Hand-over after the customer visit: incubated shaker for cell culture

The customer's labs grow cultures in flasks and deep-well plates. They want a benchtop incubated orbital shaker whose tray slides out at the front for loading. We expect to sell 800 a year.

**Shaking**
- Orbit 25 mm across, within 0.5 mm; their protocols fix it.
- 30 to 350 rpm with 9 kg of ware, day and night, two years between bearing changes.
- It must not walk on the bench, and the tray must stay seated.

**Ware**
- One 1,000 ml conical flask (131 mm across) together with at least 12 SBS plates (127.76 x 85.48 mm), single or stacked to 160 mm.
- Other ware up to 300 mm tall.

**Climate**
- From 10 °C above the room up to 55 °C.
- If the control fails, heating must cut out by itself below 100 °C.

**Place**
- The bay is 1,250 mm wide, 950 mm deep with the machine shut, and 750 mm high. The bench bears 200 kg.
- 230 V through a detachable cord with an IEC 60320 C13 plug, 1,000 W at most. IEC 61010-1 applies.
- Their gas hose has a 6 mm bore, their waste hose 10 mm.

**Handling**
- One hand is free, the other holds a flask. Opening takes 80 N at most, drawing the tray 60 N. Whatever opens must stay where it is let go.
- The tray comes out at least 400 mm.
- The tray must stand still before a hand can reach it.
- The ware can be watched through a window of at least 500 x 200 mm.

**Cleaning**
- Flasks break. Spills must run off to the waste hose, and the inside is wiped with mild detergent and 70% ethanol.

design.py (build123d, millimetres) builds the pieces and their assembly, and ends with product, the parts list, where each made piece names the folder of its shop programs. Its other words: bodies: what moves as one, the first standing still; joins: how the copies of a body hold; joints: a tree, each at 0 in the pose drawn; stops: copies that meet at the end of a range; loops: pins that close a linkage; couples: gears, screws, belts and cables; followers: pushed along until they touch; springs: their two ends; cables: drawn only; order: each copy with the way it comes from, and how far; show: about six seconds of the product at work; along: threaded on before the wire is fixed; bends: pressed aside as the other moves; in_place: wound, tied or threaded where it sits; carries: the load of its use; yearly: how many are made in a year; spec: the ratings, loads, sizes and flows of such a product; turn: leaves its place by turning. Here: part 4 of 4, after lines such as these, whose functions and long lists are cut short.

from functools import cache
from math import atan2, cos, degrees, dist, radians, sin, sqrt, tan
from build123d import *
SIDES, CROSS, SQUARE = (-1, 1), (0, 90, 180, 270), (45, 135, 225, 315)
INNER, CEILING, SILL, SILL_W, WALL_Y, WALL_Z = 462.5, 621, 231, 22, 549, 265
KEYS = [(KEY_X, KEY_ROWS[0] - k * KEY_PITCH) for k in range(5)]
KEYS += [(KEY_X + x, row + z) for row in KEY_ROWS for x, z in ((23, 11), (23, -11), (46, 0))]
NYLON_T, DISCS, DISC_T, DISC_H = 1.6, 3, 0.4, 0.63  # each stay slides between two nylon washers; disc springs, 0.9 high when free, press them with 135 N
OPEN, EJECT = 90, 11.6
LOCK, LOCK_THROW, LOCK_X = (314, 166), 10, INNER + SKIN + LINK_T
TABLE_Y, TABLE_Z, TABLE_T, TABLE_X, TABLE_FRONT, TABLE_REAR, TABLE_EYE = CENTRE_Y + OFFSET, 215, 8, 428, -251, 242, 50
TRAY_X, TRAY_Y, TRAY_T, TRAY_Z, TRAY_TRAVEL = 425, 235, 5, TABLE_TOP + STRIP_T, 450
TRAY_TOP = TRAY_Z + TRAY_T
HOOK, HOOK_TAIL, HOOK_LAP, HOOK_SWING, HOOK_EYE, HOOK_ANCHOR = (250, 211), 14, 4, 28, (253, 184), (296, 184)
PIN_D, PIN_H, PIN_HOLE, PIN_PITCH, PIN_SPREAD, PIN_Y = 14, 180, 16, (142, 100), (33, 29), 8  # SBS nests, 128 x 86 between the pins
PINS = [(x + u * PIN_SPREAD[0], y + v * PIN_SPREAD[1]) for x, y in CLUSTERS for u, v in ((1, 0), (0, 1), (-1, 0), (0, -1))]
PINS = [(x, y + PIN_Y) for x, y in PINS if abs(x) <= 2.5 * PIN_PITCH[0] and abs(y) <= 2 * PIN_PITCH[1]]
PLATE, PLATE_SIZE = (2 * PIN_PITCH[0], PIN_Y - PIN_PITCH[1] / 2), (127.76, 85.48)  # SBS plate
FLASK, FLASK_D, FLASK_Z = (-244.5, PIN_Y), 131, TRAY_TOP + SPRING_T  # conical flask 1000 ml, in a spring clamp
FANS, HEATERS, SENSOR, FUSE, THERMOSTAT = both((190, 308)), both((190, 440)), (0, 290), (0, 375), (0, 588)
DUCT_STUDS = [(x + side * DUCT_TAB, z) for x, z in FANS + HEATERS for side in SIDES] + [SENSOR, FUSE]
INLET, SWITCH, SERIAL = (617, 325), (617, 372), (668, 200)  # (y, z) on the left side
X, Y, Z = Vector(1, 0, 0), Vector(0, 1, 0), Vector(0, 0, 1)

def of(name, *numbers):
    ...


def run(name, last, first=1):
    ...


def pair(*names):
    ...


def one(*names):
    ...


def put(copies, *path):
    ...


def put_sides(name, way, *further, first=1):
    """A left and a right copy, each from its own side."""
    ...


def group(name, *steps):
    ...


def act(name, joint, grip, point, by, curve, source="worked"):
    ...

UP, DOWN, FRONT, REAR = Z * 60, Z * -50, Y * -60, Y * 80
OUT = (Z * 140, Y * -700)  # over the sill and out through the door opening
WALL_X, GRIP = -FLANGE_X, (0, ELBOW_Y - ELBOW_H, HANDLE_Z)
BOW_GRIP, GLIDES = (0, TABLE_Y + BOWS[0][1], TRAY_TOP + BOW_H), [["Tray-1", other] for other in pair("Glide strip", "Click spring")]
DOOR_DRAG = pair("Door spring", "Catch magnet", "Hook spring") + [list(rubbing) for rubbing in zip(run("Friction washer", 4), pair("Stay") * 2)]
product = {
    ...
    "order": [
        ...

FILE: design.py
        *[step for k, side in enumerate(SIDES, 1) for step in (
            group(f"ejector {k}", put(of("Ejector shaft", k)), put(of("Ejector finger", k), X * -side * 30), put(of("Ejector horn", k), X * side * 30),
                  put(of("Ejector nut", k), UP), put(of("Ejector screw", k), UP), put(of("Ejector bracket", k), X * -side * 60), put(of("Stay bracket", k), X * side * 60)),
            put([f"@ejector {k}"], *OUT))],
        put(run("Bracket screw", 12), *OUT),
        put(pair("Fan", "Heater") + one("Temperature sensor", "Thermal fuse"), Y * -700), put(run("Duct nut", len(DUCT_STUDS)), Y * -700),
        group("rear wall", put(one("Rear wall")), put(of("Earth stud", 4), FRONT), put(of("Earth washer", 4), REAR), put(of("Earth nut", 4), REAR),
              put(one("Thermostat", "Thermostat knob"), REAR), put(pair("Thermostat screw") + one("Port cover"), FRONT), put(of("Wall screw", 7, 8), FRONT)),
        put(["@rear wall"], Y * -700), put(run("Wall screw", 6), Y * -700), *[step for first in (1, 3) for step in put_sides("Liner screw", -30, Y * -700, first=first)],
        *put_sides("Friction washer", -30, *OUT), put(pair("Stay"), *OUT), *put_sides("Friction washer", -30, *OUT, first=3),
        *[step for k in range(DISCS) for step in put_sides("Disc spring", -30, *OUT, first=2 * k + 1)],
        *[step for name in ("Guide bush", "Stay screw") for step in put_sides(name, -30, *OUT)],
        *put_sides("Door spring", -30, *OUT),
        put(one("Door lock", "Lock bolt"), X * 120), put(pair("Lock screw"), X * -30, *OUT),
        group("table", put(one("Table")), put(one("Left hook bracket", "Right hook bracket", "Lifter"), Z * -70), put(run("Hook bracket screw", 4) + run("Lifter sleeve", 4), UP), put(run("Hook bracket nut", 4), DOWN),
              put(pair("Glide strip", "Tray guide") + one("Front stop", "Tray cone", "Square cone"), UP), put(pair("Click spring"), UP),
              put(run("Strip screw", 4) + run("Guide screw", 6) + pair("Cone screw", "Click screw") + run("Stop screw", 4), UP),
              put(pair("Tray hook"), REAR), *put_sides("Pivot bush", -20, REAR, first=3), *put_sides("Pivot screw", -20, REAR, first=3), *put_sides("Pivot nut", 20, REAR),
              put(pair("Hook spring"), DOWN)),
        # Short guide studs in the cups lead the table on, and give way to the screws
        put(["@table"], Z * 18, Y * -62, Z * 50, Y * -700), put(run("Cup screw", 12), *OUT),
        group("tray", put(one("Tray")), put(run("Tray pin", len(PINS)) + run("Tray bow", 3) + one("Knob lock nut", "Flask clamp"), UP), put(one("Star knob"), UP), put(run("Clamp screw", 3), Z * 12),
              put(run("Pin screw", len(PINS)) + run("Bow screw", 6), DOWN), put(one("Flask", "Microplate"), Z * 200)),
        {**put(["@tray"], Y * -8, Z * 8, Y * -700), "turn": {"at": (0, TABLE_Y + TRAY_Y - HOOK_LAP, TRAY_TOP), "axis": (-1, 0, 0), "angle": 1.2}},
        put(of("Grommet", 2) + one("Door switch"), FRONT), put(one("Switch nut"), Y * 100, X * 80), put(pair("Long gasket"), FRONT), put(pair("Short gasket"), FRONT),
        group("door", put(one("Door shell")), put(pair("Door rib") + run("Door backing", 4) + of("Window reveal", 1), FRONT), put(of("Window reveal", 2), FRONT),
              put(one("Hinge frame leaf", "Hinge door leaf"), DOWN), put(run("Hinge rivet", 6), DOWN),
              put(pair("Catch magnet", "Glide rail") + one("Inner pane", "Left door arm", "Right door arm", "Grommet"), REAR),
              put(run("Rail screw", 6) + pair("Rail stop") + run("Arm screw", 4), Y * 120), put(pair("Magnet nut", "Door insulation", "Jamb insulation"), FRONT),
              group("display", put(one("Display board")), put(pair("LED readout") + run("Touch pad", len(KEYS)), FRONT)),
              group("face", put(one("Door face")), put(pair("Handle nut"), REAR), put(run("Standoff", 4) + run("Face stud", 4), FRONT), put(["@display"], REAR), put(run("Board screw", 4), REAR)),
              put(["@face"], FRONT), put(run("Face washer", 4), REAR), put(run("Face nut", 4), REAR), put(one("Front glass"), FRONT), put(pair("Handle pad"), FRONT),
              group("handle", put(one("Handle tube")), *put_sides("Handle elbow", 40)),
              put(["@handle"], FRONT), put(pair("Handle bolt"), Y * -100), put(pair("Cap ring"), Y * -100), put(pair("Handle cap"), Y * -100)),
        put(["@door"], Y * -150), put(run("Hinge screw", 7), Y * -150), *put_sides("Pivot bush", 120), *put_sides("Pivot screw", 120), *put_sides("Service plug", 120),
        put(one("Left panel"), X * -60), put(one("Right panel"), X * 60), put(of("Service plug", 3), X * 60), *put_sides("Corner post", 60),
        group("rear cover", put(one("Rear cover")), put(of("Earth stud", 2), REAR), put(of("Earth washer", 2) + pair("Lug nut"), FRONT), put(of("Earth nut", 2), FRONT)),
        put(["@rear cover"], Y * 130), group("roof", put(one("Top cover")), put(run("Rafter", 3), DOWN)), put(["@roof"], UP), put(run("Top screw", 4), UP),
        put(pair("Lug washer"), REAR), put(pair("Stacking lug"), REAR), put(pair("Lug screw"), REAR),
        put(of("Side screw", *range(1, 20, 2)) + one("Serial port", "Drain cap", "Gas port cap"), X * -60), put(of("Side screw", *range(2, 21, 2)), X * 60),
        put(one("Logger cradle", "Logger"), X * -60), put(pair("Logger screw") + one("Cord plug"), X * -60),
    ],
    "show": [
        {"light": True, "seconds": 0.3}, {"move": {"motor": 5624}, "seconds": 2, "steady": True}, {"move": {"lock": LOCK_THROW}, "seconds": 0.2},
        {"move": {"door": OPEN}, "seconds": 1.5}, {"move": {"tray": TRAY_TRAVEL}, "seconds": 1.5}, {"move": {"flask": PIN_H + 10, "plate": PIN_H + 10}, "seconds": 0.7},
    ],
    "carries": [{"on": ["Tray-1"], "newtons": 100}],
    "spec": {
        "grams": 155000,
        "volts": 230, "watts": 900, "rpm": 400, "range_c": [25, 65], "hot": {"Heater-1": 200, "Heater-2": 200},
        "loads": [{"joint": "door", "newtons": 200}], "work": [{"drive": "door", "by": "hand", "out": "lift", "travel": 6, "newtons": 200}],
        "wetted": one("Tray", "Tray pin", "Flask clamp", "Table", "Lifter", "Pan", "Liner", "Spigot", "Bearing housing", "Motor mount", "Stay", "Stay bracket", "Door spring"),
        "meets": ["water", "ethanol"],
        "mates": [["Tray-1", "SBS nest"]],
        "acts": [
            act("switch on", "main switch", "Switch rocker-1", (WALL_X - 6.2, SWITCH[0], SWITCH[1] - 7), ["the switch's own snap"], [(0, 1), (7, 5), (11, -1), (18, 3)], "usual values"),
            act("door", "door", "Handle tube-1", GRIP, DOOR_DRAG, [(0, 68), (2, 18), (15, 9), (45, 12), (80, 12), (84, 14), (86, 48), (OPEN, 52)]),
            act("drawer", "tray", "Tray bow-1", BOW_GRIP, GLIDES, [(0, 25), (3.5, 49), (6, 28), (TRAY_TRAVEL, 28)]),
            act("spring clamp", "flask", "Flask-1", (FLASK[0], TABLE_Y + FLASK[1], FLASK_Z + 200), [["Flask clamp-1", "Flask-1"]], [(0, 19), (22, 58), (28, 30), (34, -15), (42, 3), (PIN_H + 10, 3)]),
            act("lift", "plate", "Microplate-1", (PLATE[0], TABLE_Y + PLATE[1], TRAY_TOP + 35), [], [(0, 1), (PIN_H + 10, 1)]),
            act("push the tray home", "tray", "Tray bow-1", BOW_GRIP, GLIDES, [(TRAY_TRAVEL, 28), (9, 28), (6.5, 38), (2.5, 20), (0, 25)]),
            act("shut the door", "door", "Handle tube-1", GRIP, DOOR_DRAG, [(OPEN, 8), (86, 10), (84, 34), (45, 41), (10, 28), (2, 15), (0, -35)]),
            act("set the temperature limit", "thermostat", "Thermostat knob-1", (0, WALL_Y - 10, THERMOSTAT[1]), ["grease"], [(0, 40), (270, 40)], "usual values"),
        ],
    },
}
